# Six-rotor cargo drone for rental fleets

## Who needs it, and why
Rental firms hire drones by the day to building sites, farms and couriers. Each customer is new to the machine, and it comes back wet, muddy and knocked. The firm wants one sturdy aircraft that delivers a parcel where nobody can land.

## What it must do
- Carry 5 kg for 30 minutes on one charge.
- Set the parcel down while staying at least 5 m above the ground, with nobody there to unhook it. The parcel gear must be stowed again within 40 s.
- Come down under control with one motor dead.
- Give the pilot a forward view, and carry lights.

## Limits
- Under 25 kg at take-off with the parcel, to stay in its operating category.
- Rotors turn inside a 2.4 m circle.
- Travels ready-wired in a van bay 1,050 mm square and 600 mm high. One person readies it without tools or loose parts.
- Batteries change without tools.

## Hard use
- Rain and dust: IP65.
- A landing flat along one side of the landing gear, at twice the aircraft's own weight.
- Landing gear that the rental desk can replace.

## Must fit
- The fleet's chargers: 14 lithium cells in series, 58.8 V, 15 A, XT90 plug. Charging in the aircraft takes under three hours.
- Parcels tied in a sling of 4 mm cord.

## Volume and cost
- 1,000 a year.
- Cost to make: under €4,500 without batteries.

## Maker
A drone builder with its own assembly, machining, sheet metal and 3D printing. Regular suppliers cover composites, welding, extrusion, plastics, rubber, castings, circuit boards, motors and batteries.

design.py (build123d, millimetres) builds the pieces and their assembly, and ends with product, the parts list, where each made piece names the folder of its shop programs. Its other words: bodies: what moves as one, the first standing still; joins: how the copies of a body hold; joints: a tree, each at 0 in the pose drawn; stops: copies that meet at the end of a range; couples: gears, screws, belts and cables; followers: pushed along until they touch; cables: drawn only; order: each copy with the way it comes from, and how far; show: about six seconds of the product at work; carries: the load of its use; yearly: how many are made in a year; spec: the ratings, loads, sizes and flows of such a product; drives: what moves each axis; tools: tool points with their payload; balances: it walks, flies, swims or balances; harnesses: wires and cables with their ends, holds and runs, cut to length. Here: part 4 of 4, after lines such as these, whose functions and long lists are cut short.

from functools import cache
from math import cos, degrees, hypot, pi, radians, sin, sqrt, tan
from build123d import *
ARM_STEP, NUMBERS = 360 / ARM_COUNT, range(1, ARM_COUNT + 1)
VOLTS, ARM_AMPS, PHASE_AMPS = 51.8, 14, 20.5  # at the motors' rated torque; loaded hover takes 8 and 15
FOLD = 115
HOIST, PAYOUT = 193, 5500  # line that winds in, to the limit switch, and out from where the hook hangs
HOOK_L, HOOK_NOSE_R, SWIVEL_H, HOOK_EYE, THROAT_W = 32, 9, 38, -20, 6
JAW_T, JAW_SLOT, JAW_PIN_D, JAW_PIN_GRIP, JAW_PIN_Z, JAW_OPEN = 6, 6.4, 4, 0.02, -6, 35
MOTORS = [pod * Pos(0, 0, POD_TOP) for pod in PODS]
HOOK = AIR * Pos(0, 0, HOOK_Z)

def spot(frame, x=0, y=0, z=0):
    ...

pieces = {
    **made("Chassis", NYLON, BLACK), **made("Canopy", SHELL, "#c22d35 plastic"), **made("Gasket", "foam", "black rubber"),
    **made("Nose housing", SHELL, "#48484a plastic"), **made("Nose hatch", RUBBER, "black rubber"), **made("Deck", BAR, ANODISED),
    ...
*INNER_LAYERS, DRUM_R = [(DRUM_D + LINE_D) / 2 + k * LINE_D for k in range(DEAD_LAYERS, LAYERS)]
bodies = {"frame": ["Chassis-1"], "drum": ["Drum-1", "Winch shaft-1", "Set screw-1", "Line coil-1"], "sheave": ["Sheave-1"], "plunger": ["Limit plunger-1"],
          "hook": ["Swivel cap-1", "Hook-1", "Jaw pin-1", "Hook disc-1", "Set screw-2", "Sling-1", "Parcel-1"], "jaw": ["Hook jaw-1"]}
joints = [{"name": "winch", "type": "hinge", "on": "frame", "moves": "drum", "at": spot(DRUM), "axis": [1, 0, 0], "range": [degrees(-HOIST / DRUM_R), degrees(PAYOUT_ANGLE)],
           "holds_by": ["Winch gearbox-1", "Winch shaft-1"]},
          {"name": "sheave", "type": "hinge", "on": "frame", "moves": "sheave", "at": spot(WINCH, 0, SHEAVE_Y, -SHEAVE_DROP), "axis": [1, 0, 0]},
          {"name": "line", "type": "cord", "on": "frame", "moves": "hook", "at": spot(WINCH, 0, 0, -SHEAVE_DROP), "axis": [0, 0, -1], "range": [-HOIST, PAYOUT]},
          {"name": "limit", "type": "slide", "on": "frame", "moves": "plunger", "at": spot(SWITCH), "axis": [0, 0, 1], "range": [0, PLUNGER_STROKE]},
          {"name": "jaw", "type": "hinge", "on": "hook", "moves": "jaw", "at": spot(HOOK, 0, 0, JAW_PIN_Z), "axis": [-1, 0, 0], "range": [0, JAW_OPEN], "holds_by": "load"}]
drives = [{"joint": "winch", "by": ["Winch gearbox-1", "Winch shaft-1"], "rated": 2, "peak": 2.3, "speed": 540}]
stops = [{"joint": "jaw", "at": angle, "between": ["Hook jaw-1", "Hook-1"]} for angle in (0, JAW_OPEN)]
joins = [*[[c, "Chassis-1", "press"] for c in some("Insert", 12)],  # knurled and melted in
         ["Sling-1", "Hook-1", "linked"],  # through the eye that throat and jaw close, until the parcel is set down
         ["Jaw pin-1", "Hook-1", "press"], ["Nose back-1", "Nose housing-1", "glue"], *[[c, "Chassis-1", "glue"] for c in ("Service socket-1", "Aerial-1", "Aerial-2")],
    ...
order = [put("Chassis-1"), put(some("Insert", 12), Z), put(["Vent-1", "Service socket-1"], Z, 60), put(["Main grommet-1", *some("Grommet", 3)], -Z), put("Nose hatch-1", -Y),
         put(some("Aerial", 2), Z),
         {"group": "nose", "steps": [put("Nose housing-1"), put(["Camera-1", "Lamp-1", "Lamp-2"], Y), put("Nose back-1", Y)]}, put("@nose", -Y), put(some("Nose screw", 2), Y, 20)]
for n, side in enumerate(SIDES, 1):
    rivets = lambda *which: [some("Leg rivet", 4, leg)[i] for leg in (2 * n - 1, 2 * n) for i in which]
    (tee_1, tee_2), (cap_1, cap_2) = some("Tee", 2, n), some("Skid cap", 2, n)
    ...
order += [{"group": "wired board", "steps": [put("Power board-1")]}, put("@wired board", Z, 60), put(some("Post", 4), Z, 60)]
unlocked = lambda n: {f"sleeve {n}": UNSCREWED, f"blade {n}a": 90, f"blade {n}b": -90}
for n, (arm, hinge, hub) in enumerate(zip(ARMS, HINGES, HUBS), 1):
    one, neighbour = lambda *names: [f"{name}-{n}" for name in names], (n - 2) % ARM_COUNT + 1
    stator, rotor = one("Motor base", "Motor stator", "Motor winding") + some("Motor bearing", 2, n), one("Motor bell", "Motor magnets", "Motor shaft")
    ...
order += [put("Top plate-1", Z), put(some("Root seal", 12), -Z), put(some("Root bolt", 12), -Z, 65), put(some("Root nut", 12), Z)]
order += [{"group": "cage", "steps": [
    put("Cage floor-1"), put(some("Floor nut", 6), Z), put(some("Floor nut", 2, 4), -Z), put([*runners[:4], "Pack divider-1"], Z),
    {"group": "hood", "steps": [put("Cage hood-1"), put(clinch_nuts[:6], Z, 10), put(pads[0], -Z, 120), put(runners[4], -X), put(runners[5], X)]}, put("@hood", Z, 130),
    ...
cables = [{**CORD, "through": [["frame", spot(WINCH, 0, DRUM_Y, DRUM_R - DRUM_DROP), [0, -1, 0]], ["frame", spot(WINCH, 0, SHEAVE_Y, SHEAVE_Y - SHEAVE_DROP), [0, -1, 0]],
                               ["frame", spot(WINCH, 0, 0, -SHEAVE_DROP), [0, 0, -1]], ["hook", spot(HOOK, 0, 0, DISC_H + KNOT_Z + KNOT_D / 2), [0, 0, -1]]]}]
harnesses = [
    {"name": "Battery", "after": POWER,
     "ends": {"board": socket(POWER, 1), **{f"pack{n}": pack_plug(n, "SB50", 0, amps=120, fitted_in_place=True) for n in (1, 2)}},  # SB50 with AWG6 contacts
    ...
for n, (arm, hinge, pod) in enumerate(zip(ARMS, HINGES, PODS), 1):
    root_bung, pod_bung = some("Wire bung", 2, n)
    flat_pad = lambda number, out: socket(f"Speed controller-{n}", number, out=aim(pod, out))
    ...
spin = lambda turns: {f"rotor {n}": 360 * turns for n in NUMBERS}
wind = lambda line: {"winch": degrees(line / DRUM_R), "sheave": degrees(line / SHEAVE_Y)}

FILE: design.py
product = {
    "name": "Six-rotor folding cargo drone", "yearly": 1000,
    "pieces": pieces, "bodies": bodies, "joins": joins, "joints": joints, "stops": stops, "drives": drives, "order": order, "cables": cables, "harnesses": harnesses,
    "couples": [{"follows": "line", "drive": "winch", "ratio": radians(DRUM_R), "drum": "Drum-1"}],  # the last layer's ratio; the controller counts by layers
    "followers": [{"joint": "limit", "between": ["Limit plunger-1", "Swivel cap-1"], "toward": -1}],
    "tools": [{"on": "Hook-1", "at": spot(HOOK, 0, 0, HOOK_EYE), "payload_kg": 5}],
    "carries": [{"on": ["Hook-1"], "newtons": 50}],
    "balances": True,
    # 11 kg of aircraft and 6.4 kg of battery (an estimate); proof loads: 150 N on the hook, 60 N m on a locked hinge
    # The body is sealed, and the pods and the winch cover drain; the speed controllers are potted but for their wire pads, the other boards varnished, and the wire pads get silicone once they are soldered
    "spec": {"grams": 17400, "volts": VOLTS, "watts": 2500, "run_hours": 0.5, "ip": 65,
             "loads": [{"on": "Hook-1", "newtons": 150, "way": [0, 0, -1]}, {"on": "Motor mount-1", "newtons": 160, "way": [0, 0, 1], "at": spot(MOTORS[0])}]},
    "show": [{"move": {**spin(4), **wind(-HOIST)}, "seconds": 2, "steady": True}, {"move": {**spin(7), **wind(0)}, "seconds": 1.5, "steady": True},
             {"move": {**spin(8), "jaw": JAW_OPEN}, "seconds": 0.5, "steady": True},
             {"move": {joint: value for n in NUMBERS for joint, value in unlocked(n).items()}, "seconds": 1}, {"move": {f"fold {n}": FOLD for n in NUMBERS}, "seconds": 1.5}],
}
